We need a benchtop five-axis soldering robot for our own module line. Two people solder header pins by hand all day, and no two joints come out alike. We'd build about 20 a year for ourselves and our sister sites, and I want parts plus shop time under 4,500 euros each. We're a small instrument shop: there's no money for moulds or press tools, and our deburring tumbler takes nothing longer than about 200 mm.

It should reach 300 mm across, 200 mm front to back and 90 mm up and down, and turn the iron 165 degrees either way while the tip stays on the joint. Speeds: 300 mm/s in the flat, 150 mm/s up and down, 180 degrees/s turning, 50 mm/s of solder wire. Work and fixture weigh up to 5 kg, tooling on the head up to 1.5 kg. The tip runs at up to 450 °C and must come back to a pin within 0.2 mm. A module is an upright board 31 x 1.6 mm and 25 high, with a socket on its front starting 6.5 mm up and six pins along the top edge. Load at least three at once. Solder is 0.8 mm wire on 500 g spools, 55 across, 54 wide, 20 bore.

It goes in a 600 x 600 mm bench bay under a shelf at 800 mm, moving parts included, plugs and hand-held bits not. Two people carry it, so 35 kg at most. Supply is 230 V, 490 W. Solder balls will drop on whatever is below, and the tip needs wiping on something wet. Whoever sets it up must nudge it along while watching the tip up close. One press of stop has to take power off motors and iron even if the processor has hung, and nothing may restart by itself.

**Design reasoning**

**Which part moves**

Three things set the layout: a 300 x 200 x 90 mm reach, a 600 mm square bay, and 5 kg on the table. I can drive a bridge over a fixed table, or a table under a fixed bridge. A moving bridge with columns, head and a 1.5 kg tool comes to about 14 kg. A moving table with its carriage is about 1.6 kg, or 6.6 kg loaded. The bridge would also need rails on both sides of the work. I move the table. The price is depth: a 200 mm table travelling 200 mm sweeps 400 mm, so the base is 480 deep.

The tip and the table are joined through a 10 mm milled deck. The Y channel hangs under it, and two 30 x 60 mm columns stand on it, 240 mm apart inside. The base shell below is only folded 1.5 mm steel, because it isn't in that path. A cast base would need a pattern that 20 a year can't pay for.

The bridge is an H screwed together from flat bar: an 8 mm web in grooves between two 10 mm plates. The X rails sit on the front of the web and the 56 mm long motor behind it. The bridge overhangs 30 mm more on the left, where that motor lies. Two walls of the X carriage pass through 8 mm slots in the face and carry the head, so the belt stays covered.

**Driving X, Y and Z**

For X and Y I weigh ball screws against toothed belts. Screws are stiffer, but two of them with end bearings work against the 4,500 euro aim. A 20-tooth belt pulley gives 40 mm a turn, so a full step is 0.2 mm and a sixteenth is 0.0125 mm. That is fine enough to aim for 0.2 mm, and belts win.

Reaching 300 mm/s in 0.06 s is 5 m/s². The head is about 4.4 kg, so with its tool X needs 5.9 x 5 = 30 N. Y needs 6.6 x 5 = 33 N. I allow 15 N for friction. The 1.2 N m steppers give 90 N at that speed and about 185 N at standstill (1.2 / 0.0064 m). Both axes share motor, tensioner, belt clamp and home flag, which doubles the batch of each small part.

Each belt axis runs on two 12 mm rails with four blocks. With 50 N at the table's front edge, 104 mm ahead of the front blocks, those blocks carry 50 x 176 / 72 = 122 N, against a capacity of several kN. On X, the tool hangs 157 mm before the web: 15 N x 0.157 = 2.3 N m. A tip stalled by Z's full 280 N makes 44 N m there, or 594 N across rails 74 mm apart, still within that capacity. Two columns bend under 0.01 mm at 90 N.

Z is different because it must hold weight. Slide, iron and tool are about 2.7 kg, or 26 N. A 10 mm lead ball screw turns the motor's 0.5 N m into about 280 N at standstill, and 120 N at 150 mm/s. That screw can also run backwards: 26 N makes 0.04 N m on it. The motor therefore has a 0.4 N m power-off brake. A matched angular-contact pair takes the thrust both ways. One milled groove in the Z plate lines up the rail, both bearing blocks and the motor plate.

**Keeping the tip on the pin**

If the tip sat 50 mm off the turning axis, one degree of error would move it 0.9 mm, and X and Y would have to chase every turn. I put the tip on the axis. The lean works the same way: two pins run in a slot of 70 mm radius about the tip, so the iron sets by hand from 10 to 30 degrees and the tip stays put. A 1.5 kg tool 50 mm off the axis needs 0.12 N m to reach 180 degrees/s in 0.1 s. The motor gives 0.35 N m directly. Two pins stop the turn just past 165 degrees, before the leads wind up.

A rigid iron would turn every height error into force. Mine floats 5 mm along its own axis on a small rail, against 0.3 N/mm with 2.4 N of preload.

**Wire to the joint**

The feeder could stand on the base, but then its tube would have to run through the cable chain too. It goes on top of the head and adds about 1 kg, which costs X 5 N. A 16 mm V-grooved roller moves about 50 mm a turn. A sprung ball bearing presses the wire into the groove with 19 N, and a lever opens the nip for threading. If the wire jams, it pulls the outlet guide forward onto a microswitch. A light barrier sees the wire run out.

**Work, water and solder balls**

Four modules stand in slots 36 mm apart, with their backs against a rest and a latched bar on their sockets. The fixture is mostly phenolic laminate, which draws little heat from a joint. The pins end at 280.5 mm above the bench and the tip lifts to 300. A folded cover closes the deck opening, and the table carriage reaches round it. The sponge pan is milled from one block without a hole or joint, because mains electronics lie below.

**Making twenty**

Structural parts are sawn or milled from 6061 aluminium, with pocket corners that a cutter can reach. Covers are laser-cut sheet, most of them folded. The outer sheets that are too long for the tumbler are drawn with a 0.3 mm edge break and brushed; shorter ones are tumbled. Shafts, roller and guides are turned. The pendant case is hollow with a sloping face, so I print it in PA12. Motors, drivers, rails, screw, chain, supplies and touchscreen are bought.

Head cables rise in a conduit beside the left column, run inside the bridge and cross in a chain of 47 mm bend radius, over ten times their 4.5 mm diameter. The iron's lead ends in its own plug on the head.

The stop button drops a relay that holds itself in. It cuts the mains to motor supply and heater and the 24 V to the drivers, and the Z brake hangs on the same circuit. Only the start button closes it again.

Assembly runs upward: electrics into the shell, Y unit under the deck, columns, bridge with its X unit, head, feeder, fixture, then the panels once the leads are on. For service, the electrics tray draws out forward with the front panel and the base's rear cover off. With the bridge's rear cover off, a key through the right end plate tightens the X belt.

**What the brief gets**

- Reach 300 x 200 x 90 mm and 165 degrees either way: met; the joints travel just that, though the table is only 200 mm wide.
- Speeds: met on calculated force for the axes. The roller's 370 degrees/s feeds 52 mm/s of wire, but the drag in the tube has to be worked out. All to be tested with full loads.
- 5 kg on the table: met by the sums above.
- 1.5 kg on the head: drives and rails carry it by the sums above; the clamped joints between the turning axis and the tip are to be tested.
- Return within 0.2 mm: to be tested.
- Tip at 450 °C: to be tested with the bought 150 W iron.
- Three modules a load: met, with four.
- Spool and 0.8 mm wire: met, with a 19.8 mm spindle that leaves 54.3 mm for the spool's width.
- Bay: met. About 535 mm wide with the chain at its far right, 547 deep from screen surround to spool, 690 high.
- 35 kg: met by estimate at 29 kg; to be weighed.
- 490 W: all motors at their peak take 8 A and the logic 0.75 A, or 210 W at 24 V. With the heater's 150 W output that is 360 W, or 424 W drawn at an assumed 85 % efficiency: met on paper, to be measured. Supplies and heater at full rating would draw 500 W, so the drivers' current limits must stay as planned.
- Solder balls and wiping: covered and provided for, but at the bottom of its stroke the tip dips only 3 mm into the sponge. To be tested wet; if it wipes too little, the pan needs a taller foot.
- Close set-up: there is a five-key pendant, but its lead is drawn only about 0.35 m long and must grow, and I still have to settle which key nudges which axis.
- Stop without the processor, no restart: met by the circuit. A plain metal latching button couldn't be counted as a standard emergency stop, so I fit one made for that: a red latching mushroom 30 mm across, on a yellow ground of 40 mm. It needs only the same 16 mm hole as the start button.
- 4,500 euros: not costed; parts and shop time have to be priced before release. Belts, open-loop steppers, shared parts and no tooling serve it.

Three more weak spots stay open. The steppers have no encoders, so a lost step shows only at the next homing; X and Y need them, or you must tell me how many modules may run between homings. Nothing breaks away if the tip takes a sideways blow, so the iron holder needs a joint that does. And nothing keeps hands off the moving table or the hot tip: a risk assessment has to settle the guard.

design.py (build123d, millimetres) builds the pieces and their assembly, and ends with product, the parts list, where each made piece names the folder of its shop programs. Its other words: bodies: what moves as one, the first standing still; joins: how the copies of a body hold; joints: a tree, each at 0 in the pose drawn; stops: copies that meet at the end of a range; loops: pins that close a linkage; couples: gears, screws, belts and cables; followers: pushed along until they touch; springs: their two ends; cables: drawn only; order: each copy with the way it comes from, and how far; show: about six seconds of the product at work; beside: lies by the product; carries: the load of its use; yearly: how many are made in a year; spec: the ratings, loads, sizes and flows of such a product; drives: what moves each axis; tools: tool points with their payload. Part 1 of 5:

FILE: design.py
"""Benchtop five-axis soldering robot: table (Y), head (X), slide (Z), iron turn (R) and wire feed."""
import math
from collections import namedtuple
from itertools import product as combinations
from types import SimpleNamespace

from build123d import *


# ---------------------------------------------------------------- standard sizes
PITCH = {2: 0.4, 2.5: 0.45, 3: 0.5, 4: 0.7, 5: 0.8, 6: 1, 8: 1.25}
CLEARANCE = {2: 2.4, 2.5: 2.9, 3: 3.4, 4: 4.5, 5: 5.5, 6: 6.6, 8: 9}
COUNTERBORE = {2: 4.4, 2.5: 5.2, 3: 6.2, 4: 8.2, 5: 9.8, 6: 11}
CAP, BUTTON, GRUB, TAPPING = "ISO4762", "ISO7380", "ISO4026", "TAPPING"
HEAD = {CAP: {2: (3.8, 2, 1.5), 2.5: (4.5, 2.5, 2), 3: (5.5, 3, 2.5), 4: (7, 4, 3), 5: (8.5, 5, 4), 6: (10, 6, 5)},  # across, high, key
        BUTTON: {3: (5.7, 1.65, 2), 4: (7.6, 2.2, 2.5), 5: (9.5, 2.75, 3)}, TAPPING: {2.9: (5.5, 2.4, 2)}}
NUT = {3: (5.5, 2.4), 4: (7, 3.2), 8: (13, 6.8), 12: (17, 4), 16: (19, 3)}  # across flats, high; 12 and 16 are panel nuts
BEARING = {"708": (8, 22, 7, 12.5), "686": (6, 13, 5, 8.2), "624": (4, 13, 5, 6.9)}  # bore, outside, width, inner ring
Motor = namedtuple("Motor", "side length holes pilot shaft reach")
belt_motor = Motor(56.4, 56, 47.14, 38.1, 8, 21)  # NEMA 23
z_motor = Motor(42, 65, 31, 22, 5, 18)  # NEMA 17 with brake
r_motor = Motor(42, 48, 31, 22, 5, 10)  # NEMA 17
feed_motor = Motor(42, 34, 31, 22, 5, 20)  # NEMA 17
Guide = namedtuple("Guide", "rail_w rail_h pitch grip block_w block_l height under across along screw thread")
mgn12 = Guide(12, 8, 25, 3.5, 27, 45.4, 13, 3, 20, 20, 3, 3.5)  # MGN12H
mgn15 = Guide(15, 10, 40, 5.5, 32, 58.8, 16, 4, 25, 25, 3, 4)  # MGN15H
mgn7 = Guide(7, 4.8, 15, 2.5, 17, 22.5, 8, 1.5, 12, 8, 2, 2.5)  # MGN7C
fork_w, fork_h, fork_slot, fork_ear, fork_holes = 13.4, 13, 6, 2.5, 19  # slotted optical switch
button_hole, dsub_holes, jack_post_h, gland_h, lead_in = 16.2, 25, 4.5, 22, 0.4
clinch_hole, grommet_hole = 4.2, 12  # self-clinching nut M3; rubber grommet
pin_fit, ring_proud = 0.02, 0.2  # a dowel's hole under or over its size; a clamped bearing ring above its housing
edge_break = 0.3  # on the cut edges of outer sheet that is too long for the tumbler
slot_fit, groove_deep = 0.04, 2  # a milled groove over the plate, tongue or pins that it locates; its depth

# ---------------------------------------------------------------- base
base_w, foot_h, deck_top, sheet = 300, 20, 180, 1.5
base_d, deck_t = 480, 10
deck_under = deck_top - deck_t
crease_z, panel_lean, panel_l = 46, 22.5, 133.5
flange_w, panel_flange, ledge_w, ear_w, ear_y = 20, (8, 128), 22, 48, (80, 104)
cap_front, cap_back, deck_front = 50, 80, 53
foot_x, foot_y, foot_d = 132, (70, 445), 30
vent_y, vent_z, vent_pitch, vent_count = 270, 70, 12, 12
screen_x, screen_s, glass_s = -37.5, 60, 58
surround_w, surround_h, surround_t, surround_rim, surround_dip = 186, 104, 8, 4, 1
glass_w, glass_h, picture_w, picture_h, screen_flange = 143, 77, 116, 60, 2.5
lamp_xs, rocker_xs, control_x, control_s, port_s = (-117, 76), (101, 86), (81, 121), 54, 21
stop_backing, stop_head = (40, 1), (30, 20)  # the yellow ground and the red mushroom: across, height of the top above the panel
box_w, box_l, box_h, box_y, box_button_pitch = 25, 60, 48, 122, 26
box_top, box_wall, box_lead_z = 3, 2, 152
rear_z, fan_xz, fan_holes, inlet_xz, inlet_holes, gland_xz, bond_xz = (23.5, 166.5), (95, 95), 50, (-85, 62), 40, (48, 130), (10, 80)
earth_xy, deck_earth_xy, beam_earth_xz, panel_earth = (-50, 445), (-80, 430), (-150, 395), (68, -11.5)  # earth points, masked before coating
earth_bar_xy, earth_bar_side, earth_bar_holes, earth_ways, earth_pitch, earth_stud_l, lug_t, lug_l, lug_barrel, washer_t = (10, 460), 9, 72, 8, 7.5, 15, 0.8, 13, 4, 0.5
sponge_x, sponge_y, sponge_tray_w, sponge_tray_l, sponge_tray_h, sponge_lift, sponge_h, thin = -125.5, 290, 45, 104, 14, 12, 19, 1
sponge_wall, sponge_floor, sponge_corner, sponge_lip, sponge_foot_w, sponge_ear = 1.5, 2, 4.5, 6, 34, 12  # the lip keeps the water in
dish_xy, dish_d = (-23, 45), 68

# ---------------------------------------------------------------- electrics
tray_w, tray_y, tray_t, tray_under, tray_screw_x = 250, (110, 412), 2, 30, (62, 118)  # with the front panel off, the tray draws out forward
tray_top = tray_under + tray_t
board_w, board_l, board_t, board_xy, board_lift, board_holes = 90, 120, 1.6, (-78, 180), 8, (80, 110)
plug_edge_x, plug_edge_y = 39, 54
plug_pitch = {"XH": 2.5, "PH": 2, "VH": 3.96, "Micro-Fit": 3}  # JST and Molex series
board_plugs = {  # x, y, series, poles; two plugs are alike only where their poles do the same work
    **{name: (plug_edge_x, y, *kind) for name, y, *kind in (("stop", -44.5, "Micro-Fit", 2), ("brake", -34.5, "PH", 2), ("Z step", -23.5, "XH", 4), ("R step", -9.5, "XH", 4), ("F step", 4.5, "XH", 4),
                                                            ("Y step", 18.5, "XH", 4), ("X step", 32.5, "XH", 4), ("fan", 44, "XH", 2))},
    **{name: (-plug_edge_x, y, *kind) for name, y, *kind in (("left buttons", -42, "PH", 3), ("right buttons", -30, "PH", 3), ("Y home", -18, "XH", 3), ("X home", -6, "XH", 3), ("head", 10, "XH", 6),
                                                             ("heater", 26, "PH", 4), ("24 V", 42, "VH", 2))},
    **{name: (x, -plug_edge_y, *kind) for name, x, *kind in (("screen", -26.5, "XH", 5), ("panel", -7.5, "XH", 7), ("service", 9.5, "PH", 4), ("pendant", 23.5, "PH", 6))},
    "relay": (10, -29, "Micro-Fit", 4)}
Case = namedtuple("Case", "l w h holes")
big_driver, small_driver = Case(118, 34, 75, 112), Case(86, 21, 55, 79)
motor_supply, logic_supply, heater_unit, relay = Case(215, 30, 115, 150), Case(78, 51, 28, 55), Case(90, 66, 60, 60), Case(68, 35, 64, 60)
driver_x, big_driver_y, small_driver_y = 65, (292, 338), (185, 217, 249)
motor_supply_y, logic_supply_y, heater_y, relay_y, foot_plate = 393, 347, 286, 140, 3
duct_x, duct_y, duct_w, duct_h = -13, (120, 366), 26, 40

# ---------------------------------------------------------------- belt axes
bed_t, belt_w, belt_t, belt_low, pulley_d, pulley_hub, pulley_teeth = 8, 10, 0.6, 2.5, 12.2, 16, 20  # GT2, 2 mm pitch
belt_per_turn = 2 * pulley_teeth
carriage_t, relief_h, idler_w, idler_d, adjust = 12, 18, 14, 18, 4
tension_x, tension_w, tension_t, tension_boss, tension_screw, jack_pin, jack_window = (-22, 27), 28, 8, 10, (-12, 8), 14, (8, 20)
clamp_l, clamp_t, jaw_t, clamp_low, clamp_screw_h, clamp_screw_pitch, clamp_top_pitch = 22, 8, 5, 2, 15, 6.4, 16
belt_back = pulley_d / 2 + belt_t
flag_l, flag_low, flag_h, flag_screw, flag_reach, pad_t = 22, 8.7, (17, 24), (7, 13), 18, 3
buffer_foot, buffer_d, buffer_z, buffer_thread, overrun = 10, 14, (14, 23), 6, 2  # the collar meets the carriage, above its rail blocks
rail_rib = (3, 2)  # each rail is pushed against a datum rib of this width and height

# ---------------------------------------------------------------- Y axis and table
y_cover_w, y_cover_h, y_cover_front, y_cover_screw = 84, 18, 82, (20, 8)
x_lead_hole, y_lead_hole = (0, 16), (11, 10.5)
y_cover_skirt, y_end_block = 8, (76, 12, 14)
channel_w, channel_y, channel_wall, channel_wall_h, channel_wall_y, deck_opening = 120, (86, 477), 4, 12, (101, 460), (97, 466.5)
y_motor_y, y_idler_y, y_rail_y, y_rail_x, y_carriage_y, y_carriage_l, y_carriage_w, y_block_pitch = 447, 125, (128, 453), 23, 247, 120, 112, 72
table_w, table_t, table_front, table_under = 200, 8, 107, 202
table_l, table_grid, table_screw = 200, 40, (50, 45)
table_top = table_under + table_t

# ---------------------------------------------------------------- fixture
fixture_base_t, support_w, support_h, support_x, nest_t = 10, 10, 23, 93, 15
fixture_base_l, nest_l = 120, 90
nest_top = table_top + fixture_base_t + support_h + nest_t
module_pitch, module_w, module_y, module_sunk, module_socket_h, module_h, module_pin_h = 36, 31, 172.5, 6.5, 8.5, 18.5, 4
bar_pivot_x, bar_end_x, bar_h, bar_t, bar_hub = -88, 79, 10, 9.5, 22
strip_x, strip_t, strip_squeeze, bar_bevel, module_slot, board_rest = (-72, 56), 2, 0.6, 1.5, (32.2, 1.8, 7), (142, 8, 14)
bar_ledge, detent_h, detent_flank, bar_ramp, nose_bevel = 3, 0.4, 20, 2.2, 2
bar_z, bar_back = nest_top + module_socket_h + strip_t - strip_squeeze + bar_h / 2, module_y - 1
Shoulder = namedtuple("Shoulder", "d length thread reach head high")
bar_pin, latch_pin, lever_pin = Shoulder(6, 10, 5, 9.5, 10, 4.5), Shoulder(5, 4, 4, 8, 8, 2.5), Shoulder(4, 6, 3, 5, 7, 3)  # shoulder screws
pivot_block, latch_block, latch_xy, latch_t, latch_nose, latch_tail = (20, 18, 23), (25, 20, 25), (92.5, 186), 3.9, (-20.5, -19.5), (21, 4)
latch_nose_w, latch_tail_w, latch_stop_xy = 8, 7, (-8.5, 6)

# ---------------------------------------------------------------- columns and bridge
column_w, column_x, column_front = 30, 135, 380
column_d, column_screw, column_dowel = 60, (7.5, 20), (9, 11)
column_y = column_front + column_d / 2
bridge_x, bridge_z, face_t, end_t = (-255, 225), (340, 472), 2, 10
beam_back, beam_flange, x_seat, web_screw_pitch = 478, 10, 407, 70
beam_x = (bridge_x[0] + end_t, bridge_x[1] - end_t)
slot_x, slot_z, slot_w, seam = (-170, 196), (391, 447), 8, 0.5
face_end_z, face_mid_x = (365, 405, 435, 460), (-125, 95)
head_x, x_travel = 35, (-172, 128)
x_motor_x, x_idler_x, x_rail_x, x_belt_z, x_rail_half, x_carriage_l, x_carriage_w, x_block_pitch, x_clamp_shift = -213, 185, (-187, 213), 410, 37, 96, 102, 49, -25
wall_l, wall_t, access_d = 60, 6, 11
x_pad_half = 26  # stop pads on the right end plate, above and below the belt
conduit_x, conduit_d, conduit_bore, lead_x = -111, 18.5, 14.3, -41
conduit_y, cable_slot = 460, (-235, 14, 26)
chain_h, chain_radius, chain_pitch, chain_start, chain_end = 18, 47, 25, -220, 38
chain_lying, chain_moving, chain_plate, chain_pin = 11, 14, 1.5, 6  # links that never leave the tray, and that roll
chain_w, chain_y, chain_tray_x, chain_tray_y, chain_bracket_t = 30, 430, (-224, 212), (382, 451), 2
chain_low = bridge_z[1] + sheet + chain_h / 2
chain_high = chain_low + 2 * chain_radius
chain_root = chain_start + chain_lying * chain_pitch

# ---------------------------------------------------------------- Z axis
z_travel = (-50, 40)
cover_w, cover_z, window_w, window_h = 74, (467, 652), 34, 40
cover_front, z_plate_front, z_plate_t, z_plate_z, screw_y = 305, 366, 8, (361, 648), 329
z_plate_w, z_plate_back = cover_w - 2 * sheet, z_plate_front + z_plate_t
z_rail_z, z_block_z, z_groove, z_groove_w, screw_lead, screw_d = (372, 528), 454.5, 1, mgn15.rail_w + 0.1, 10, 12
slide_w, slide_front, slide_z, slide_wall, slide_wall_l = 46, 309, (446, 458), 6, 60  # the wall is longer than the rail block, and meets the pads
nut_d, nut_l, nut_flange, nut_flats, nut_flange_t, nut_holes = 24, 40, 40, 30, 10, 32  # SFU1210
foot_block_w, foot_block_t, thrust_z, thrust_t, thrust_cap_t, z_motor_z, motor_plate_t, z_block_w = 30, 9, 529, 16, 3, 584, 8, 44
locknut_h, z_coupling, coupling_clamp, z_switch_z, z_pad = 9, (20, 20), (6.2, 3.5), 508, (10, 346)
z_lead_x, z_lead_z, z_socket, lead_hole_d, junction, junction_xz = (0, 28), (606, 535), (8, 18), 8, (14, 18, 13), (-22, 509)
iron_socket_xy, iron_socket_d, iron_plug_h, iron_plug_l = (8, 396), 16, 24, 22  # GX16

# ---------------------------------------------------------------- R axis and iron
r_travel, r_face_z, tip_z = (-165, 165), 411, 260
r_y, arm_w, arm_t, arm_lip = 250, 30, 8, 3
bundle_d, bundle = 8, [Vector(p) for p in ((-17, 331, 560), (-16.5, 326, 535), (-15, 313, 505), (-14.5, 300, 488), (-12.5, 277, 463), (-8, 258, 439), (8, r_y, 424))]  # the sleeved leads to the R unit
y_travel = (r_y - table_front - table_l, r_y - table_front)  # the whole table passes under the tip
r_flange_t, r_nose, r_housing_h, r_cap_t, r_window, r_flag_radius = 13, 26, 33, 2, (7, 15), 27
r_coupling, r_collar, r_cap_holes, stop_radius, stop_pin, r_shaft_short = (16, 16), (12, 1), 20, 10, 2.5, 0.5
hub_z, hub_x, hub_l, slit = (360, 371.5), (-9.5, 13), 26, 2
arc_screw_y, arc_screw_h, arc_pin_h, arc_pin, vane_h, vane_stem, vane_sweep = 8.5, 3.5, 8.5, (2.5, 8), 6.5, 6, 175
r_nose_z = r_face_z - r_housing_h
iron_lean, needle_lean, float_travel = 20, 40, 5
arc_t, arc_radius, arc_band, arc_sweep, arc_set = 4, 70, (60, 82), (-34, 17), 10
tilt_pin, tilt_pin_v, wing_v, wing_u = (5, 10), (-42, -26), -48, (50, 72)
iron_d, iron_body, sleeve_d, tip_l = 14, (44, 100), 8, 14
tilt_v, tilt_u, tilt_lug, tilt_lug_v, float_rail_u, float_block_u, spring_v = (-27, -21), (38, 93), (4, 5), -8, (46, 86), 62.5, -11.5
holder_w, holder_u, holder_ring, holder_plate, holder_ear, holder_shoulder = 18, (42, 74), 12, 5, 14, 11.5
float_rib, holder_lip = (30, 1), (16, 2)  # length and height of the ribs beside the float rail, and of the lip beside its block
needle_span, needle_d, needle_grip, needle_pivot, link_t, link_w, link_pivot = (4, 50), 5, 30, 6, 2, 8, (-10, 48)

# ---------------------------------------------------------------- wire feeder
feeder_w, feeder_h, spool_d, spool_w, spool_z = 64, 28, 55, 54, 662
feeder_l, feeder_floor, feeder_wall, feeder_front, nip_y, wire_h, wire_d, spool_y = 96, 6, 6, 10, 42, 16, 0.8, 515
roller_d, roller_w, roller_hub, roller_low, roller_groove = 16, 8, (12, 9), 3, 0.8  # a 60 degree groove grips wire of 0.6 to 1.2
line_wire = 1  # this wire runs on the guides' axis, and wire of 0.8 or 1.2 within 0.2 of it
roller_x = roller_d / 2 - roller_groove + line_wire / 2 / math.sin(math.radians(30))
pinch_x = roller_x - (roller_d + BEARING["624"][1]) / 2
lever_pivot, lever_t, lever_tail, lever_lug, lever_spring_h = (-15, 24), 5.9, (-16, 49), (-18.5, 14, 18), 10
lever_tab_y, lever_tab_t, lever_tab_h, nip_post_w, nip_post_y, nip_nose_y, nip_guide_d, nip_head = (59, 69), 3, 22, 7, (53, 60), 49, 4, (6.5, 3)
wire_switch_y, jam_switch, spool_arm_t, spindle_d, spool_bore = 76, (13, 21.1, 10.5), 3, 19.8, 20
guide_head, guide_nose, fitting_l = (9, 8), (3.5, 8), 11
outlet_d, outlet_boss, outlet_step, outlet_collar, outlet_nose, jam_travel = 7, ((-6, 5), 10), (8, 20), (15, 1.5), (5, 4), 3.5

# ---------------------------------------------------------------- pendant
pendant_w, pendant_l, pendant_front_h, pendant_slope, pendant_key_pitch, pendant_xy, pendant_turn = 72, 88, 26, 20, 22, (184, -62), -8
pendant_wall, pendant_lid_t, pendant_screw, pendant_pad, pendant_gland_z = 2.5, 2, (29, 26), (29, 39), 43

# ================================================================ places
UP, DOWN, LEFT, RIGHT, FRONT, BACK = (0, 0, 1), (0, 0, -1), (-1, 0, 0), (1, 0, 0), (0, -1, 0), (0, 1, 0)
LOW = (Align.CENTER, Align.CENTER, Align.MIN)


def both(half, about=0):
    return (about - half, about + half)


def middle(span):
    return (span[0] + span[1]) / 2


def size(span):
    return span[1] - span[0]


def facing(normal, x, y, z):
    """A place whose z points along normal."""
    return Plane((x, y, z), x_dir=(0, 1, 0) if normal[0] else (1, 0, 0), z_dir=normal).location


def spots(normal, xs, ys, zs, frame=Pos()):
    """Such a place at every combination of the coordinates."""
    return [frame * facing(normal, *p) for p in combinations(*[v if isinstance(v, (tuple, list)) else (v,) for v in (xs, ys, zs)])]


def row(span, pitch):
    """The holes of a rail: as many as fit, centred."""
    count = int((size(span) - pitch / 2) // pitch) + 1
    return [middle(span) + (k - (count - 1) / 2) * pitch for k in range(count)]


def solve(error, low, high):
    """Where a rising function passes zero."""
    for _ in range(24):
        low, high = ((low + high) / 2, high) if error((low + high) / 2) < 0 else (low, (low + high) / 2)
    return low


def chain_pins(x):
    """The pins of the rolling links as (x, z), with the head moved by x: along the tray, round the bend and back to the head."""
    def track(s, bend):
        angle = min(max(s - bend, 0) / chain_radius, math.pi)
        return (min(s, bend) + chain_radius * math.sin(angle) - max(s - bend - math.pi * chain_radius, 0), chain_low + chain_radius * (1 - math.cos(angle)))

    def pins(bend):
        along = [chain_root]
        for _ in range(chain_moving):
            last = track(along[-1], bend)
            along.append(solve(lambda s: math.dist(track(s, bend), last) - chain_pitch, along[-1] + chain_pitch, along[-1] + 1.1 * chain_pitch))
        return [track(s, bend) for s in along]

    return pins(solve(lambda bend: pins(bend)[-1][0] - chain_end - chain_pitch - x, chain_root, bridge_x[1] + chain_radius))


def chain_slopes(x):
    """The angle of each rolling link from the tray."""
    pins = chain_pins(x)
    return [math.degrees(math.atan2(b[1] - a[1], b[0] - a[0])) for a, b in zip(pins, pins[1:])]


shell_at = Pos(0, 0, foot_h)
front_panel_at = Pos(0, 0, crease_z)
slope = Rot(90 - panel_lean, 0, 0)
panel = front_panel_at * slope  # x across, y up the slope, z out of it
surround_at = panel * Pos(screen_x, screen_s)
screen_at = panel * Pos(screen_x, glass_s, -sheet)
control_places = spots(UP, control_x, control_s, 0, panel)
port_places = spots(UP, control_x, port_s, -sheet, panel)
cap_at = Pos(0, cap_front, deck_top)
rear_at = Pos(0, base_d, rear_z[0])
fan_at = facing(FRONT, fan_xz[0], base_d - sheet, fan_xz[1])
inlet_at = facing(BACK, inlet_xz[0], base_d, inlet_xz[1])
deck_at = Pos(0, deck_front, deck_under)
box_places = [Pos(0, box_y, deck_top) * Rot(0, 0, turn) * Pos(base_w / 2, 0) for turn in (0, 180)]
box_button_places = [p for box in box_places for p in spots(UP, box_w / 2, both(box_button_pitch / 2), 0, box)]
foot_places = spots(UP, both(foot_x), foot_y, foot_h)
earth_at, panel_earth_at = Pos(*earth_xy, foot_h), panel * facing(RIGHT, sheet - base_w / 2, *panel_earth)
earth_bar_at = Pos(*earth_bar_xy, foot_h + sheet)
earth_bar_studs = spots(UP, both(earth_bar_holes / 2), 0, -sheet, earth_bar_at)
earth_way_places = spots(FRONT, [(k - (earth_ways - 1) / 2) * earth_pitch for k in range(earth_ways)], 0, earth_bar_side / 2, earth_bar_at)
grommet_places = [box * facing(LEFT, 0, 0, box_lead_z - deck_top) for box in box_places]
sponge_tray_at = Pos(sponge_x, sponge_y, deck_top + sponge_lift)
tray_at = Pos(0, middle(tray_y), tray_under)
board_at = Pos(*board_xy, tray_top + board_lift)
big_driver_places = spots(UP, driver_x, big_driver_y, tray_top)
small_driver_places = spots(UP, driver_x, small_driver_y, tray_top)
motor_supply_at, relay_at = Pos(0, motor_supply_y, tray_top), Pos(driver_x, relay_y, tray_top)
logic_supply_at, heater_at = Pos(board_xy[0], logic_supply_y, tray_top), Pos(board_xy[0], heater_y, tray_top)
duct_at = Pos(duct_x, middle(duct_y), tray_top)

channel_at = Pos(0, channel_y[0], deck_under)
y_cover_at = Pos(0, middle((y_cover_front, base_d)), deck_top)
y_cover_half = (base_d - y_cover_front) / 2
y_end_places = [y_cover_at * Rot(0, 0, turn) * Pos(0, sheet - y_cover_half) for turn in (0, 180)]
table_at = Pos(0, table_front + table_l / 2, table_under)
fixture_base_at = Pos(0, table_front, table_top)
support_places = spots(UP, both(support_x), table_front + nest_l / 2, table_top + fixture_base_t)
nest_at = Pos(0, table_front, nest_top)
module_places = spots(UP, [(k - 1.5) * module_pitch for k in range(4)], module_y, nest_top)
rest_at = Pos(0, module_y + (module_slot[1] + board_rest[1] + slot_fit) / 2, nest_top - groove_deep)
pivot_block_at = Pos(bar_pivot_x, bar_back + pivot_block[1] / 2, nest_top)
bar_at = facing(FRONT, bar_pivot_x, bar_back, bar_z)
latch_block_at = Pos(*latch_xy, nest_top)
latch_at = latch_block_at * Pos(0, 0, latch_block[2])

column_places = spots(UP, both(column_x), column_y, deck_top)
beam_at, beam_top_at = Pos(beam_x[0], column_front, bridge_z[0]), Pos(beam_x[0], column_front, bridge_z[1] - beam_flange)
web_z = (bridge_z[0] + beam_flange - groove_deep, bridge_z[1] - beam_flange + groove_deep)
left_end_at, right_end_at = beam_at, Pos(beam_x[1], column_front, bridge_z[0])
face_at = Pos(middle(bridge_x), column_front, bridge_z[0])
beam_cover_at = Pos(middle(bridge_x), beam_back, bridge_z[0])
chain_tray_at = Pos(middle(chain_tray_x), chain_tray_y[0], bridge_z[1])
chain_at, chain_end_at = Pos(chain_start, chain_y, chain_low), Pos(chain_end + chain_pitch, chain_y, chain_high) * Rot(0, 180, 0)
chain_places = [Pos(x, chain_y, z) * Rot(0, -angle, 0) for (x, z), angle in zip(chain_pins(0), chain_slopes(0))]
conduit_ends = [facing(UP, conduit_x, conduit_y, deck_top), facing(DOWN, conduit_x, conduit_y, bridge_z[0])]
lead_gland_at, rear_gland_at = facing(DOWN, lead_x, conduit_y, bridge_z[0]), facing(BACK, gland_xz[0], base_d, gland_xz[1])

head = Pos(head_x, 0, 0)
z_plate_at = head * Pos(0, z_plate_front, z_plate_z[0])
z_face = Plane((head_x, z_plate_front, 0), x_dir=UP, z_dir=FRONT).location  # x up the Z plate, z off its face
z_guide = z_face * Pos(0, 0, -z_groove)
screw_axis = head * Pos(0, screw_y, 0)
foot_block_at, thrust_at = screw_axis * Pos(0, 0, z_plate_z[0]), screw_axis * Pos(0, 0, thrust_z)
thrust_cap_at = thrust_at * Pos(0, 0, thrust_t + ring_proud)
motor_plate_at, z_motor_at = screw_axis * Pos(0, 0, z_motor_z), screw_axis * facing(DOWN, 0, 0, z_motor_z)
z_coupling_at = thrust_cap_at * Pos(0, 0, locknut_h + 1)
slide_at = screw_axis * Pos(0, 0, slide_z[1])
z_switch_at = z_face * Pos(z_switch_z, -(slide_w + thin) / 2)
z_flag_at = slide_at * Pos(slide_w / 2, 0, 0)
junction_at = head * Plane((junction_xz[0], z_plate_back, junction_xz[1]), x_dir=LEFT, z_dir=BACK).location
cover_at = head * Pos(0, cover_front, cover_z[0])
chain_bracket_at = head * Pos(0, z_plate_back, chain_high - chain_h / 2)
iron_socket_at = head * Pos(*iron_socket_xy, chain_high - chain_h / 2)
x_pad_places = [facing(RIGHT, beam_x[1], x_seat - mgn12.height - carriage_t / 2, z) for z in both(x_pad_half, x_belt_z)]
z_pad_places = [head * facing(normal, x, z_pad[1], z) for normal, z in ((UP, thrust_z), (DOWN, z_plate_z[0] + foot_block_t)) for x in both(z_pad[0])]
arm_at = head * Pos(0, slide_front, r_face_z - r_flange_t)
r_axis = head * Pos(0, r_y, 0)
r_housing_at, r_motor_at = r_axis * Pos(0, 0, r_face_z), r_axis * facing(DOWN, 0, 0, r_face_z)
r_cap_at, hub_at, r_shaft_at = r_axis * Pos(0, 0, r_nose_z), r_axis * Pos(0, 0, hub_z[0]), r_axis * Pos(0, 0, hub_z[0] + r_shaft_short)
r_switch_at = r_axis * facing(DOWN, -r_flag_radius, 0, r_face_z - r_flange_t) * Rot(0, 0, 90)
r_flag_at = hub_at * Pos(hub_x[0] - arc_t, 0, 0)
tip = r_axis * Pos(0, 0, tip_z)
arc_at = tip * Pos(hub_x[0], 0, 0)
iron_at = tip * Rot(-iron_lean, 0, 0)  # z up the iron (u), y square to it (v)
needle_at = tip * Rot(needle_lean, 0, 0)
float_guide = iron_at * Plane((0, tilt_v[1], 0), x_dir=UP, z_dir=BACK).location
link_ends = [(iron_at * Pos(holder_w / 2, *link_pivot)).position, (needle_at * Pos(holder_w / 2, needle_pivot, needle_grip)).position]
link_l = (link_ends[1] - link_ends[0]).length
link_at = Plane(link_ends[0], x_dir=link_ends[1] - link_ends[0], z_dir=RIGHT).location

feeder_at = head * Pos(0, z_plate_front, z_plate_z[1])
feed_motor_at = feeder_at * Pos(roller_x, nip_y)
lever_at = feeder_at * Pos(*lever_pivot, feeder_floor)
pinch_at = feeder_at * Pos(pinch_x, nip_y, wire_h - BEARING["624"][2] / 2)
wire_switch_at = feeder_at * Pos(0, wire_switch_y, feeder_floor) * Rot(0, 0, 90)
jam_switch_at = feeder_at * Pos(jam_switch)
nip_guide_at = feeder_at * facing(BACK, 0, nip_post_y[1], wire_h)
outlet_at, inlet_guide_at = feeder_at * facing(FRONT, 0, feeder_front, wire_h), feeder_at * facing(BACK, 0, feeder_l, wire_h)
spool_arm_at = feeder_at * Pos(-feeder_w / 2, 0, 0)
spindle_at = facing(RIGHT, head_x - feeder_w / 2, spool_y, spool_z)
spool_at = facing(RIGHT, head_x - spool_w / 2, spool_y, spool_z)
spindle_l = (feeder_w + spool_w) / 2 + 0.2

pendant_foot_at = Pos(*pendant_xy, pad_t) * Rot(0, 0, pendant_turn) * Pos(0, pendant_l / 2)
pendant_at = pendant_foot_at * Pos(0, 0, pendant_lid_t)
pendant_face = Pos(0, 0, pendant_front_h + pendant_l / 2 * math.tan(math.radians(pendant_slope))) * Rot(pendant_slope, 0, 0)
pendant_keys = [pendant_face * Pos(x * pendant_key_pitch, y * pendant_key_pitch) for x, y in ((0, 0), (1, 0), (-1, 0), (0, 1), (0, -1))]
pendant_gland = facing(BACK, 0, pendant_l / 2, pendant_gland_z)

# ================================================================ screws
# Each spot lies on the tapped face and points to the head, which bears grip above it.
# Every screw on a moving link, and every set, jack and shoulder screw, goes in with medium thread lock.
Screws = namedtuple("Screws", "kind d length grip spots")


def square(frame, side, normal=UP, z=0):
    return spots(normal, both(side / 2), both(side / 2), z, frame)


def block_holes(guide, frames):
    return [p for frame in frames for p in spots(UP, both(guide.along / 2), both(guide.across / 2), guide.height, frame)]


def fork_screws(frame):
    return Screws(CAP, 3, 8, fork_ear, spots(UP, both(fork_holes / 2), 0, 0, frame))


def belt_axis(frame, idler, rail, rail_half, carriage, carriage_l, block_pitch, clamp_shift, home_turn, travel):
    """Places and screws of X or Y. frame: at the motor's axis on the rails' seat, x toward the idler, z off the seat; travel: along x."""
    a = SimpleNamespace(frame=frame, idler_l=idler, rail=rail, rail_half=rail_half)
    a.motor, a.idler, a.carriage = frame * Pos(0, 0, -bed_t), frame * Pos(idler, 0), frame * Pos(carriage, 0)
    a.rails = spots(UP, middle(rail), both(rail_half), 0, frame)
    a.blocks = spots(UP, both(block_pitch / 2), both(rail_half), 0, a.carriage)
    a.clamp = a.carriage * Pos(clamp_shift, 0)
    a.flag = a.carriage * Rot(0, 0, home_turn) * Pos(carriage_l / 2, rail_half)
    a.switch = a.flag * Pos((-travel[0] if home_turn else travel[1]) + flag_reach, 0)
    reach = carriage_l / 2 + overrun + buffer_d / 2
    a.buffers = spots(UP, (travel[0] - reach, travel[1] + reach), -rail_half * math.cos(math.radians(home_turn)), 0, a.carriage)
    a.jack_pin = a.idler * facing(DOWN, jack_pin, 0, -1)
    a.rail_screws = Screws(CAP, 3, 10, mgn12.grip, spots(UP, row(rail, mgn12.pitch), both(rail_half), 0, frame))
    a.block_screws = Screws(CAP, 3, 8, 5, block_holes(mgn12, a.blocks))
    a.motor_screws = Screws(CAP, 5, 12, 5, square(a.motor, belt_motor.holes, DOWN))
    a.pulley_screw = Screws(GRUB, 3, 4, -0.5, spots(RIGHT, pulley_hub / 2, 0, -2.5, frame))
    a.tension_screws = Screws(CAP, 4, 16, tension_t, spots(DOWN, tension_screw[0], both(tension_screw[1]), -bed_t, a.idler))
    a.idler_screw = Screws(BUTTON, 5, 25, idler_w + 1, [a.idler])
    a.jack_screw = Screws(GRUB, 4, 12, jack_pin + 2 + 12 - tension_x[1], spots(RIGHT, tension_x[1], 0, -bed_t - tension_t / 2, a.idler))
    a.jaw_screws = Screws(CAP, 3, 12, clamp_t, spots(BACK, both(clamp_screw_pitch / 2), belt_back, clamp_screw_h, a.clamp))
    a.bracket_screws = Screws(CAP, 3, 10, 3.5, spots(UP, both(clamp_top_pitch / 2), belt_back + clamp_t / 2, relief_h, a.clamp))
    a.flag_screws = Screws(BUTTON, 3, 6, thin, spots(RIGHT, 0, [-b for b in flag_screw], middle(flag_h), a.flag))
    a.switch_screws = fork_screws(a.switch)
    return a


X = belt_axis(Plane((x_motor_x, x_seat, x_belt_z), x_dir=RIGHT, z_dir=FRONT).location, x_idler_x - x_motor_x, [v - x_motor_x for v in x_rail_x],
              x_rail_half, head_x - x_motor_x, x_carriage_l, x_block_pitch, x_clamp_shift, 180, x_travel)
Y = belt_axis(Plane((0, y_motor_y, deck_under), x_dir=FRONT, z_dir=UP).location, y_motor_y - y_idler_y, [y_motor_y - v for v in y_rail_y[::-1]],
              y_rail_x, y_motor_y - y_carriage_y, y_carriage_l, y_block_pitch, 0, 0, [-v for v in y_travel[::-1]])

inner_x = base_w / 2 - sheet
deck_screws = Screws(BUTTON, 5, 16, deck_t, spots(UP, both(111), 92, deck_under) + spots(UP, both(138), conduit_y, deck_under))
panel_screws = Screws(BUTTON, 3, 6, sheet, [p for side in (LEFT, RIGHT) for p in spots(side, side[0] * inner_x, (25, 110), -12, panel)])
rear_screws = Screws(BUTTON, 3, 6, sheet, [p for side in (LEFT, RIGHT) for p in spots(side, side[0] * inner_x, base_d - 12, (45, 145))])
screen_screws = Screws(CAP, 3, 8, sheet + screen_flange, spots(DOWN, both(78), both(41), sheet, screen_at))
port_screws = Screws(None, 3, 6, sheet, [p for port in port_places for p in spots(UP, both(dsub_holes / 2), 0, 0, port)])
fan_screws = Screws(BUTTON, 3, 20, sheet, square(fan_at, fan_holes, DOWN))
inlet_screws = Screws(BUTTON, 3, 6, 3, spots(UP, both(inlet_holes / 2), 0, 0, inlet_at))
bond_screw = Screws(BUTTON, 4, 10, sheet + lug_t, spots(BACK, bond_xz[0], base_d - sheet, bond_xz[1]))
deck_earth_screw = Screws(BUTTON, 4, 6, lug_t + washer_t, spots(DOWN, *deck_earth_xy, deck_under))
beam_earth_screw = Screws(BUTTON, 4, 8, lug_t + washer_t, spots(BACK, beam_earth_xz[0], x_seat + bed_t, beam_earth_xz[1]))
box_screws = Screws(BUTTON, 4, 10, sheet, [p for box in box_places for p in spots(LEFT, 0, both(18), 5.5 - box_h, box)])
cap_studs = spots(DOWN, both(70), 68, deck_top)
sponge_screws = Screws(CAP, 3, 12, 7, spots(UP, both(10), (sponge_tray_l + sponge_ear) / 2, -sponge_lift, sponge_tray_at))  # in blind holes
tray_screws = Screws(BUTTON, 4, 8, tray_t, spots(UP, both(tray_screw_x[0]), tray_y[0] + 5.5, tray_under) + spots(UP, both(tray_screw_x[1]), tray_y[1] - 8, tray_under))
board_screws = Screws(BUTTON, 3, 6, board_t, spots(UP, both(board_holes[0] / 2), both(board_holes[1] / 2), 0, board_at))
unit_screws = Screws(BUTTON, 3, 8, foot_plate, [p for case, places in ((big_driver, big_driver_places), (small_driver, small_driver_places), (relay, [relay_at]))
                                                for place in places for p in spots(UP, both(case.holes / 2), 0, 0, place)])
supply_screws = Screws(BUTTON, 4, 6, tray_t, [p for case, place in ((motor_supply, motor_supply_at), (heater_unit, heater_at))
                                              for p in spots(DOWN, both(case.holes / 2), 0, 0, place)])
logic_screws = Screws(BUTTON, 3, 5, tray_t, spots(DOWN, both(logic_supply.holes / 2), 0, 0, logic_supply_at))
duct_screws = Screws(BUTTON, 3, 6, sheet, spots(UP, 0, both(100), 0, duct_at))

channel_screws = Screws(CAP, 5, 12, 4.5, spots(UP, both(51), (93, 219, 344, 470), deck_under))
y_end_screws = Screws(CAP, 4, 16, 9, [p for end in y_end_places for p in spots(UP, both(30), y_end_block[1] / 2, 0, end)])
y_cover_screws = Screws(BUTTON, 3, 6, sheet, [p for end in y_end_places for p in spots(FRONT, both(y_cover_screw[0]), 0, y_cover_screw[1], end)])
table_screws = Screws(CAP, 4, 12, 3.5, spots(UP, both(table_screw[0]), both(table_screw[1], y_carriage_y), table_under))
fixture_screws = Screws(CAP, 4, 16, fixture_base_t, spots(UP, both(2 * table_grid), 0, table_t, table_at))
nest_screws = Screws(CAP, 4, 35, support_h + 3.5, [p for place in support_places for p in spots(DOWN, 0, both(18), support_h, place)])
stand_screws = Screws(CAP, 3, 12, 6, spots(DOWN, both(6), 0, 0, pivot_block_at * Pos(6 - pivot_block[0] / 4, 0)) + spots(DOWN, 0, both(5), 0, latch_block_at * Pos(2.5, 0)))
rest_screws = Screws(CAP, 3, 12, 4, spots(DOWN, both(module_pitch), 0, 0, rest_at))
bar_screw = Screws(None, bar_pin.thread, bar_pin.reach, 0, [bar_at])
latch_screw = Screws(None, latch_pin.thread, latch_pin.reach, 0, [latch_at])
latch_stop_screw = Screws(CAP, 3, 6, 0, [latch_at * Pos(latch_stop_xy)])
latch_block_screw = Screws(BUTTON, 3, 6, 0, spots(FRONT, -3.5, -latch_block[1] / 2, 5, latch_block_at))

column_foot_screws = Screws(CAP, 6, 16, 3.5, [p for c in column_places for p in spots(DOWN, both(column_screw[0]), both(column_screw[1]), 0, c)])
column_h = bridge_z[0] - deck_top
column_top_screws = Screws(CAP, 6, 20, beam_flange, [p for c in column_places for p in spots(UP, both(column_screw[0]), both(column_screw[1]), column_h, c)])
foot_dowels = [p for c in column_places for p in spots(UP, 0, both(column_dowel[0]), 0, c)]
top_dowels = [p for c in column_places for p in spots(UP, 0, both(column_dowel[1]), column_h, c)]
flange_z = (bridge_z[0] + beam_flange / 2, bridge_z[1] - beam_flange / 2)
web_screws = Screws(CAP, 4, 12, 3.5, [p for side, z in zip((DOWN, UP), web_z)
                                      for p in spots(side, [middle(beam_x) + k * web_screw_pitch for k in range(-3, 4)], x_seat + bed_t / 2, z)])
end_screws = Screws(CAP, 4, 16, 5.5, [p for side, x in zip((LEFT, RIGHT), beam_x) for p in spots(side, x, (column_front + 18, beam_back - 18), flange_z)])
face_screws = Screws(BUTTON, 3, 8, face_t, spots(FRONT, (bridge_x[0] + end_t / 2, bridge_x[1] - end_t / 2), column_front, face_end_z) + spots(FRONT, face_mid_x, column_front, flange_z))
beam_cover_screws = Screws(BUTTON, 3, 8, face_t, spots(BACK, [middle(bridge_x) + k * 200 for k in (-1, 0, 1)], beam_back, flange_z))
chain_tray_screws = Screws(BUTTON, 3, 8, sheet, spots(UP, (-180, -15, 180), chain_tray_y[0] + 15, bridge_z[1]))
chain_screws = Screws(BUTTON, 3, 10, sheet + 2, spots(UP, chain_start + chain_pitch / 2, both(6, chain_y), bridge_z[1]))
chain_end_screws = Screws(BUTTON, 3, 6, 2, spots(UP, chain_end + chain_pitch / 2, both(6, chain_y), chain_high - chain_h / 2))

head_screws = Screws(CAP, 3, 12, 4.5, spots(FRONT, both(wall_l / 2 - 3.5), z_plate_back, slot_z, head))
z_rail_screws = Screws(CAP, 3, 12, mgn15.grip, spots(UP, row(z_rail_z, mgn15.pitch), 0, 0, z_guide))
z_block_at = z_guide * Pos(z_block_z, 0)
z_block_screws = Screws(BUTTON, 3, 6, 3, block_holes(mgn15, [z_block_at]))
z_mount_screws = Screws(CAP, 4, 12, 3.5, spots(BACK, both(11), z_plate_front, z_plate_z[0] + foot_block_t / 2 + 0.5, head)
                        + spots(BACK, both(15), z_plate_front, (thrust_z + thrust_t / 2, z_motor_z - motor_plate_t / 2), head))
thrust_cap_screws = Screws(BUTTON, 3, 8, thrust_cap_t + ring_proud, square(thrust_cap_at, 26, z=-ring_proud))
z_motor_screws = Screws(CAP, 3, 12, motor_plate_t, square(z_motor_at, z_motor.holes))
coupling_screws = Screws(CAP, 2.5, 8, 4, spots(FRONT, coupling_clamp[0], 0.5, (coupling_clamp[1], z_coupling[1] - coupling_clamp[1]), z_coupling_at))
nut_screws = Screws(CAP, 4, 16, nut_flange_t, spots(UP, both(nut_holes / 2), 0, 0, slide_at))
z_switch_screws = fork_screws(z_switch_at)
z_flag_screws = Screws(BUTTON, 3, 6, thin, spots(RIGHT, 0, (9, 16), -size(slide_z) / 2, z_flag_at))
junction_screws = Screws(CAP, 3, 8, foot_plate, spots(UP, 0, both(junction[1] / 2 + 4), 0, junction_at))
cover_screws = Screws(BUTTON, 3, 8, sheet, [p for side in (LEFT, RIGHT) for p in spots(side, side[0] * z_plate_w / 2, z_plate_front + z_plate_t / 2, (485, 630), head)])
chain_bracket_screws = Screws(BUTTON, 4, 8, chain_bracket_t, spots(BACK, (0, 26), 0, -14, chain_bracket_at))
arm_screws = Screws(CAP, 4, 16, arm_t, spots(FRONT, both(11), slide_front, middle(slide_z), head))
r_housing_screws = Screws(CAP, 4, 16, arm_t, spots(BACK, both(9), groove_deep - arm_t, r_flange_t / 2, arm_at))
r_motor_screws = Screws(CAP, 3, 16, r_flange_t, square(r_motor_at, r_motor.holes))
r_cap_screws = Screws(CAP, 2.5, 8, r_cap_t + ring_proud, square(r_cap_at, r_cap_holes, DOWN, ring_proud))
r_switch_screws = fork_screws(r_switch_at)
draw_thread = Screws(None, 4, 6, 0, [r_shaft_at * Rot(180, 0, 0)])  # a screw here draws the R bearings tight while the hub is clamped
hub_screw = Screws(CAP, 3, 16, 6, spots(FRONT, 8.5, slit / 2, size(hub_z) / 2, hub_at))
arc_screws = Screws(BUTTON, 3, 10, arc_t + thin, spots(LEFT, hub_x[0], both(arc_screw_y), arc_screw_h, hub_at))
arc_pins = spots(LEFT, hub_x[0], both(arc_screw_y), arc_pin_h, hub_at)
*tilt_pins, knob_spot = [iron_at * facing(LEFT, hub_x[0], v, math.sqrt(arc_radius ** 2 - v ** 2)) for v in (*tilt_pin_v, middle(tilt_pin_v))]
tilt_knob = Screws(None, 4, 12, arc_t, [knob_spot])
float_rail_screws = Screws(CAP, 2, 6, mgn7.grip, spots(UP, row(float_rail_u, mgn7.pitch)[::2], 0, 0, float_guide))
float_block_at = float_guide * Pos(float_block_u, 0)
float_block_screws = Screws(CAP, 2, 5, 3, block_holes(mgn7, [float_block_at]))
float_stop_screw = Screws(CAP, 3, 14, 0, spots(UP, 0, spring_v, tilt_u[1], iron_at))
holder_screw = Screws(CAP, 3, 16, holder_w / 2 + slit / 2, spots(RIGHT, -slit / 2, holder_ear - 3.5, holder_u[0] + holder_ring / 2, iron_at))
link_screws = Screws(CAP, 3, 8, link_t, [facing(RIGHT, *end) for end in link_ends])
needle_screw = Screws(GRUB, 3, 4, 4 - (holder_w / 2 - needle_d / 2), spots(RIGHT, holder_w / 2, 0, needle_grip, needle_at))

feeder_screws = Screws(BUTTON, 4, 14, feeder_floor, spots(UP, both(20), z_plate_t / 2, 0, feeder_at))
feed_motor_screws = Screws(CAP, 3, 6, 2.5, square(feed_motor_at, feed_motor.holes))
roller_at = feed_motor_at * Pos(0, 0, roller_low)
roller_screw = Screws(GRUB, 3, 4, 0, spots(RIGHT, roller_hub[0] / 2, 0, 6, roller_at))
pinch_screw = Screws(CAP, 4, 12, BEARING["624"][2], [pinch_at])
pressure_screw = Screws(GRUB, 6, 6, 0, spots(LEFT, -feeder_w / 2, lever_tail[1], lever_spring_h, feeder_at))
wire_switch_screws = fork_screws(wire_switch_at)
jam_switch_screws = Screws(CAP, 2, 10, 5.8, spots(UP, both(3.25), 0, 0, jam_switch_at))
fitting_thread = Screws(None, 5, 5, 0, [outlet_at])
spool_arm_screws = Screws(BUTTON, 3, 8, spool_arm_t, [spool_arm_at * facing(LEFT, 0, y, z) for y, z in ((feeder_l - 18, feeder_floor / 2), (feeder_l - feeder_wall / 2, feeder_h - 6))])
spindle_screw = Screws(BUTTON, 5, 12, spool_arm_t, [spindle_at * Rot(180, 0, 0)])
spool_knob = Screws(None, 5, 9, 0, [spindle_at * Pos(0, 0, spindle_l)])
clip_screw = Screws(BUTTON, 3, 6, thin, spots(RIGHT, feeder_w / 2, feeder_front + feeder_wall / 2, feeder_h - 6, feeder_at))
pendant_screws = Screws(TAPPING, 2.9, 9.5, pendant_lid_t, spots(DOWN, both(pendant_screw[0]), both(pendant_screw[1]), 0, pendant_at))


# ================================================================ features
def block(xs, ys, zs, mode=Mode.ADD):
    """A box between limits."""
    with Locations((middle(xs), middle(ys), middle(zs))):
        Box(abs(size(xs)), abs(size(ys)), abs(size(zs)), mode=mode)


def pocket(xs, ys, zs, radius, plane=Plane.XY):
    """A milled pocket between limits on a plane, with round corners."""
    with BuildSketch(plane.offset(zs[0])) as outline:
        with Locations((middle(xs), middle(ys))):
            RectangleRounded(size(xs), size(ys), radius)
    extrude(outline.sketch, amount=size(zs), mode=Mode.SUBTRACT)


def round_bar(d, zs, places=(Pos(),), mode=Mode.ADD):
    with Locations(*[p * Pos(0, 0, min(zs)) for p in places]):
        Cylinder(d / 2, abs(size(zs)), align=LOW, mode=mode)


def bore(d, zs, places=(Pos(),), at=Pos()):
    """Holes along the z of places; at is where the piece stands."""
    round_bar(d, zs, [at.inverse() * p for p in places], Mode.SUBTRACT)


def lead(d, places, at=Pos(), width=lead_in):
    """A 45 degree chamfer at the mouth of holes; places point out of the face."""
    with Locations(*[at.inverse() * p * Pos(0, 0, -width) for p in places]):
        Cone(d / 2, d / 2 + width, width, align=LOW, mode=Mode.SUBTRACT)


def tapped(screws, at, through=None):
    """The threads for a set of screws; a blind one runs 1.5 pitches past the tip, and its drill 2 more."""
    pitch = PITCH[screws.d]
    depth = through or math.ceil(2 * (screws.length - screws.grip + 1.5 * pitch)) / 2
    bore(screws.d, (-depth, 0), screws.spots, at)
    if not through:
        bore(screws.d - pitch, (-depth - 2 * pitch, -depth), screws.spots, at)


def clinched(screws, at, t=sheet):
    """Holes in sheet for the self-clinching nuts that take a set of M3 screws."""
    bore(clinch_hole, (-t, 0), screws.spots, at)


def cleared(screws, at, top=None, bottom=0):
    """Clearance holes from bottom to top above the tapped face, counterbored where top is above the head's seat."""
    top = top or screws.grip
    bore(CLEARANCE.get(screws.d, 3.4), (bottom, top), screws.spots, at)
    if top > screws.grip:
        bore(COUNTERBORE[screws.d], (screws.grip, top), screws.spots, at)


def dowel_holes(d, depth, places, at):
    """Blind reamed holes that dowels are pressed into; places point out of the face."""
    bore(d - pin_fit, (-depth, 0), places, at)
    bore(d - 0.2, (-depth - 1, -depth), places, at)
    lead(d - pin_fit, places, at)


def fold(plane, points, span, t=sheet):
    """Sheet that follows points on a plane, its metal to their left, bent at an inner radius of one thickness."""
    face = [Vector(*p) for p in points]
    lefts = [Vector(0, 0, 1).cross((b - a).normalized()) for a, b in zip(face, face[1:])]
    corners = list(zip([lefts[0], *lefts], [*lefts, lefts[-1]]))
    back = [p + (a + b) * (t / (1 + a.dot(b))) for p, (a, b) in zip(face, corners)]
    with BuildSketch() as section:
        Polygon(*face, *back[::-1], align=None)
        for p, q, (a, b) in list(zip(face, back, corners))[1:-1]:
            outer, inner = (p, q) if a.cross(b).Z > 0 else (q, p)
            fillet(section.vertices().sort_by_distance(inner)[0], t)
            fillet(section.vertices().sort_by_distance(outer)[0], 2 * t)
    extrude(plane.offset(span[0]) * section.sketch, amount=size(span), dir=plane.z_dir)


def break_edges(piece, edge, where=lambda point: True):
    """Chamfers outline, slots and windows of a sheet piece on both skins; round holes stay square for screws and clinch nuts."""
    if not edge:
        return
    faces = piece.faces().sort_by(SortBy.AREA)
    skins, rims = list(faces[-2:]), []
    for skin in skins:
        for rim in skin.edges().filter_by(lambda e: not e.is_closed):
            beyond = next(face for face in faces if face != skin and rim in face.edges())
            if beyond.normal_at(rim @ 0.5).dot(skin.normal_at(rim @ 0.5)) < 0.99:
                rims.append(rim)
            elif beyond not in skins:
                skins.append(beyond)
    chamfer([rim for rim in rims if where(rim @ 0.5)], edge)

def turn(profile):
    """Revolves (radius, z) points about z."""
    with BuildSketch(Plane.XZ) as half:
        Polygon(*profile, align=None)
    revolve(half.sketch, Axis.Z)


def hexagon(flats, zs, mode=Mode.ADD):
    with BuildSketch(Plane.XY.offset(zs[0])) as outline:
        RegularPolygon(flats / 2, 6, major_radius=False)
    extrude(outline.sketch, amount=size(zs), mode=mode)


ALONG_Y = Plane((0, 0, 0), x_dir=LEFT, z_dir=BACK)  # x to the left, y up, z to the back


# ================================================================ made pieces: base
def make_base_shell(edge=edge_break):
    height, half = deck_under - foot_h, base_w / 2
    crease, run = crease_z - foot_h, math.tan(math.radians(panel_lean))
    with BuildPart() as shell:
        fold(ALONG_Y, [(ear_w - half, height), (-half, height), (-half, 0), (half, 0), (half, height), (half - ear_w, height)], (sheet, base_d))
        with BuildSketch(Plane.YZ):
            Polygon((0, crease), ((height - crease) * run, height), (0, height), align=None)
        extrude(amount=half, both=True, mode=Mode.SUBTRACT)
        block(both(half), (0, deck_front + 3), (height - 2 * sheet, height), Mode.SUBTRACT)
        for ys in ((0, ear_y[0]), (ear_y[1], base_d)):
            block(both(half - ledge_w), ys, (height - sheet, height), Mode.SUBTRACT)
        with BuildSketch(Plane.YZ):
            with Locations((vent_y, vent_z - foot_h)), GridLocations(vent_pitch, 0, vent_count, 1):
                SlotOverall(44, 4, rotation=90)  # air inlets
        extrude(amount=half, both=True, mode=Mode.SUBTRACT)
        bore(CLEARANCE[8], (0, sheet), foot_places, shell_at)
        bore(7.1, (foot_h - tray_under, sheet + foot_h - tray_under), tray_screws.spots, shell_at)
        bore(4, (0, sheet), [earth_at, *earth_bar_studs], shell_at)
        bore(6.4, (-sheet, 0), deck_screws.spots, shell_at)
        bore(grommet_hole, (0, sheet), grommet_places, shell_at)
        for screws in (panel_screws, rear_screws, box_screws):
            cleared(screws, shell_at)
        break_edges(shell, edge, lambda p: p.Z < height - 3 * sheet)  # the ledges lie under the deck
    return shell.part


def make_front_panel(edge=edge_break):
    top = (slope * Pos(0, panel_l)).position
    flat = inner_x - 2 * sheet
    with BuildPart() as plate:
        fold(Plane.YZ, [(top.Y, top.Z), (0, 0), (0, foot_h - crease_z)], both(flat))
        block(both(base_w / 2), (0, sheet), (foot_h - crease_z, -2))
        fold(Plane(slope * ALONG_Y.location), [(inner_x, -flange_w), (inner_x, 0), (-inner_x, 0), (-inner_x, -flange_w)], panel_flange)
        with BuildSketch(Plane(slope)):
            with Locations((screen_x, glass_s)):
                RectangleRounded(glass_w + 1, glass_h + 1, 2)
            with Locations(rocker_xs):
                Rectangle(13, 19.2)  # KCD1 cut-out
            with Locations(*[(x, port_s) for x in control_x]):
                RectangleRounded(18.5, 10.5, 2)  # DE-9 cut-out, wide enough for the plug's shell
            with Locations(lamp_xs):
                Circle(3)
        extrude(amount=-sheet, mode=Mode.SUBTRACT)
        bore(button_hole, (-sheet, 0), control_places, front_panel_at)
        cleared(screen_screws, front_panel_at, sheet)
        cleared(port_screws, front_panel_at)
        clinched(panel_screws, front_panel_at)
        bore(4, (0, sheet), [panel_earth_at], front_panel_at)
        break_edges(plate, edge, lambda p: p.Z < -2 * sheet or p.Z > top.Z - sheet)  # the flanges lie inside the shell, the cut-outs under bezels
    return plate.part


def make_cap_strip(edge=edge_break):
    with BuildPart() as strip:
        fold(Plane.YZ, [(cap_back - cap_front, 0), (0, 0), (0, -deck_t)], both(base_w / 2))
        bore(3, (0, sheet), cap_studs, cap_at)
        break_edges(strip, edge)
    return strip.part


def make_screen_surround():
    with BuildPart() as frame:
        with BuildSketch():
            RectangleRounded(surround_w, surround_h, 2)
        extrude(amount=surround_t)
        pocket(both(surround_w / 2 - surround_rim), both(surround_h / 2 - surround_rim), (surround_t - surround_dip, surround_t), 2.5)
        pocket(both(glass_w / 2 + 0.3), both(glass_h / 2 + 0.3, glass_s - screen_s), (0, surround_t), 2.5)
        bore(3.1, (0, surround_t), [panel * Pos(*lamp_xs)], surround_at)
        tapped(screen_screws, surround_at)
    return frame.part


def make_rear_cover(edge=edge_break):
    with BuildPart() as cover:
        fold(Plane.XY, [(inner_x, -flange_w), (inner_x, 0), (-inner_x, 0), (-inner_x, -flange_w)], (0, size(rear_z)))
        with BuildSketch(Plane.XZ):
            with Locations((fan_xz[0], fan_xz[1] - rear_z[0])):
                for k in range(-3, 4):
                    with Locations((7 * k, 0)):
                        SlotOverall(2 * round(math.sqrt(27 ** 2 - (7 * k) ** 2)), 4, rotation=90)
            with Locations((inlet_xz[0], inlet_xz[1] - rear_z[0])):
                RectangleRounded(28.5, 33.5, 2)
        extrude(amount=sheet, mode=Mode.SUBTRACT)
        bore(12.3, (-sheet, 0), [rear_gland_at], rear_at)
        cleared(fan_screws, rear_at)
        bore(CLEARANCE[4], (0, sheet), bond_screw.spots, rear_at)
        for screws in (rear_screws, inlet_screws):
            clinched(screws, rear_at)
        break_edges(cover, edge)
    return cover.part


def make_electrics_tray():
    with BuildPart() as tray:
        with BuildSketch():
            RectangleRounded(tray_w, size(tray_y), 4)
        extrude(amount=tray_t)
        cleared(tray_screws, tray_at)
        cleared(supply_screws, tray_at)
        cleared(logic_screws, tray_at)
        clinched(unit_screws, tray_at, tray_t)
        clinched(duct_screws, tray_at, tray_t)
        bore(4.2, (-board_lift - tray_t, -board_lift), board_screws.spots, tray_at)
    return tray.part


def make_motion_board():
    with BuildPart() as board:
        with BuildSketch():
            Rectangle(board_w, board_l)
        extrude(amount=board_t)
        bore(3.2, (0, board_t), board_screws.spots, board_at)
    return board.part


def dowel_seats(places, at):
    """For each column a reamed hole and a short slot; places point out of the face."""
    bore(5 + pin_fit, (-7, 0), places[::2], at)
    bore(4.8, (-8, -7), places[::2], at)
    lead(5 + pin_fit, places[::2], at)
    with BuildSketch(*[Plane(at.inverse() * p) for p in places[1::2]]) as slots:
        SlotCenterToCenter(1.5, 5 + 2 * pin_fit, rotation=90)
    extrude(slots.sketch, amount=-7, mode=Mode.SUBTRACT)


def make_deck():
    with BuildPart() as deck:
        block(both(base_w / 2), (0, base_d - deck_front), (0, deck_t))
        block(both(base_w / 2), (0, cap_back - deck_front + 0.2), (deck_t - sheet, deck_t), Mode.SUBTRACT)
        pocket(both(y_cover_w / 2 + 0.3), [y - deck_front for y in deck_opening], (0, deck_t), 4.5)
        bore(CLEARANCE[3], (0, deck_t), cap_studs, deck_at)
        bore(20, (-deck_t, 0), conduit_ends[:1], deck_at)  # M20 x 1.5
        dowel_seats(foot_dowels, deck_at)
        for screws in (deck_screws, channel_screws, column_foot_screws):
            cleared(screws, deck_at, deck_t)
        tapped(y_end_screws, deck_at, deck_t)
        tapped(deck_earth_screw, deck_at)
        tapped(sponge_screws, deck_at)
    return deck.part


def make_button_box():
    with BuildPart() as box:
        block((0, box_w), both(box_l / 2), (-box_h, 0))
        fillet(box.edges().filter_by(Axis.X), 1)
        pocket(both(box_l / 2 - box_top), (11 - box_h, -box_top), (0, box_w - box_wall), 3, Plane.YZ)
        bore(button_hole, (-box_top, 0), box_button_places, box_places[0])
        tapped(box_screws, box_places[0])
    return box.part


def make_sponge_tray():
    """A pan without joint or hole; its foot is screwed down behind it."""
    w, l = sponge_tray_w / 2, sponge_tray_l / 2
    with BuildPart() as tray:
        with BuildSketch():
            RectangleRounded(sponge_tray_w, sponge_tray_l, sponge_corner)
        extrude(amount=sponge_tray_h)
        block(both(sponge_foot_w / 2), (0, l + sponge_ear), (-sponge_lift, 0))
        pocket(both(w - sponge_wall), both(l - sponge_wall), (sponge_floor, sponge_tray_h), sponge_corner)
        block((-2, w), (-l, 2 * sponge_corner - l), (sponge_lip, sponge_tray_h), Mode.SUBTRACT)
        cleared(sponge_screws, sponge_tray_at, sponge_lift)
    return tray.part


# ================================================================ made pieces: belt axes
def bed_features(axis, at, buffers):
    """What a belt axis needs in the plate that carries its rails."""
    with Locations(*spots(UP, middle(axis.rail), both(axis.rail_half + (mgn12.rail_w + rail_rib[0]) / 2), 0, at.inverse() * axis.frame)):
        Box(size(axis.rail), *rail_rib, align=LOW)
    bore(belt_motor.pilot + 0.1, (0, 2), [axis.motor], at)
    bore(pulley_hub + 5, (0, bed_t), [axis.motor], at)
    with BuildSketch(Plane(at.inverse() * axis.idler)) as slot:
        SlotCenterToCenter(2 * adjust, tension_boss + 0.2)
    extrude(slot.sketch, amount=-bed_t, mode=Mode.SUBTRACT)
    bore(4 - pin_fit, (-1, bed_t - 1), [axis.jack_pin], at)
    bore(buffer_thread, (-bed_t, 0), buffers, at)
    for screws in (axis.rail_screws, axis.motor_screws, axis.tension_screws, axis.switch_screws):
        tapped(screws, at, bed_t)


def carriage_holes(axis):
    top = mgn12.height + carriage_t
    cleared(axis.block_screws, axis.carriage, carriage_t)
    cleared(axis.bracket_screws, axis.carriage, top - relief_h)
    tapped(axis.flag_screws, axis.carriage)


def make_y_channel():
    with BuildPart() as channel:
        block(both(channel_w / 2), (0, size(channel_y)), (-bed_t, 0))
        for side in (-1, 1):
            block((side * (y_cover_w / 2 - channel_wall), side * y_cover_w / 2), [y - channel_y[0] for y in channel_wall_y], (0, channel_wall_h))
        bed_features(Y, channel_at, Y.buffers)
        bore(CLEARANCE[5], (-bed_t, 0), [Y.switch * Pos(*y_lead_hole)], channel_at)
        tapped(channel_screws, channel_at, bed_t)
    return channel.part


def make_y_carriage():
    low, top, skirt = mgn12.height, table_under - deck_under, y_cover_w / 2
    ends = both(y_carriage_l / 2)
    with BuildPart() as carriage:
        block(ends, both(y_carriage_w / 2), (low, top))
        block(ends, both(skirt + 2), (low + carriage_t, top), Mode.SUBTRACT)
        for side in (-1, 1):
            block(ends, (side * (skirt - 4), side * (skirt + 2)), (low + 6, top), Mode.SUBTRACT)
        block(ends, both(idler_d / 2 + 1), (low, relief_h), Mode.SUBTRACT)
        pocket(both(clamp_l / 2 + 2), (0, 22), (low, relief_h), 4)
        carriage_holes(Y)
        tapped(table_screws, Y.carriage)
    return carriage.part
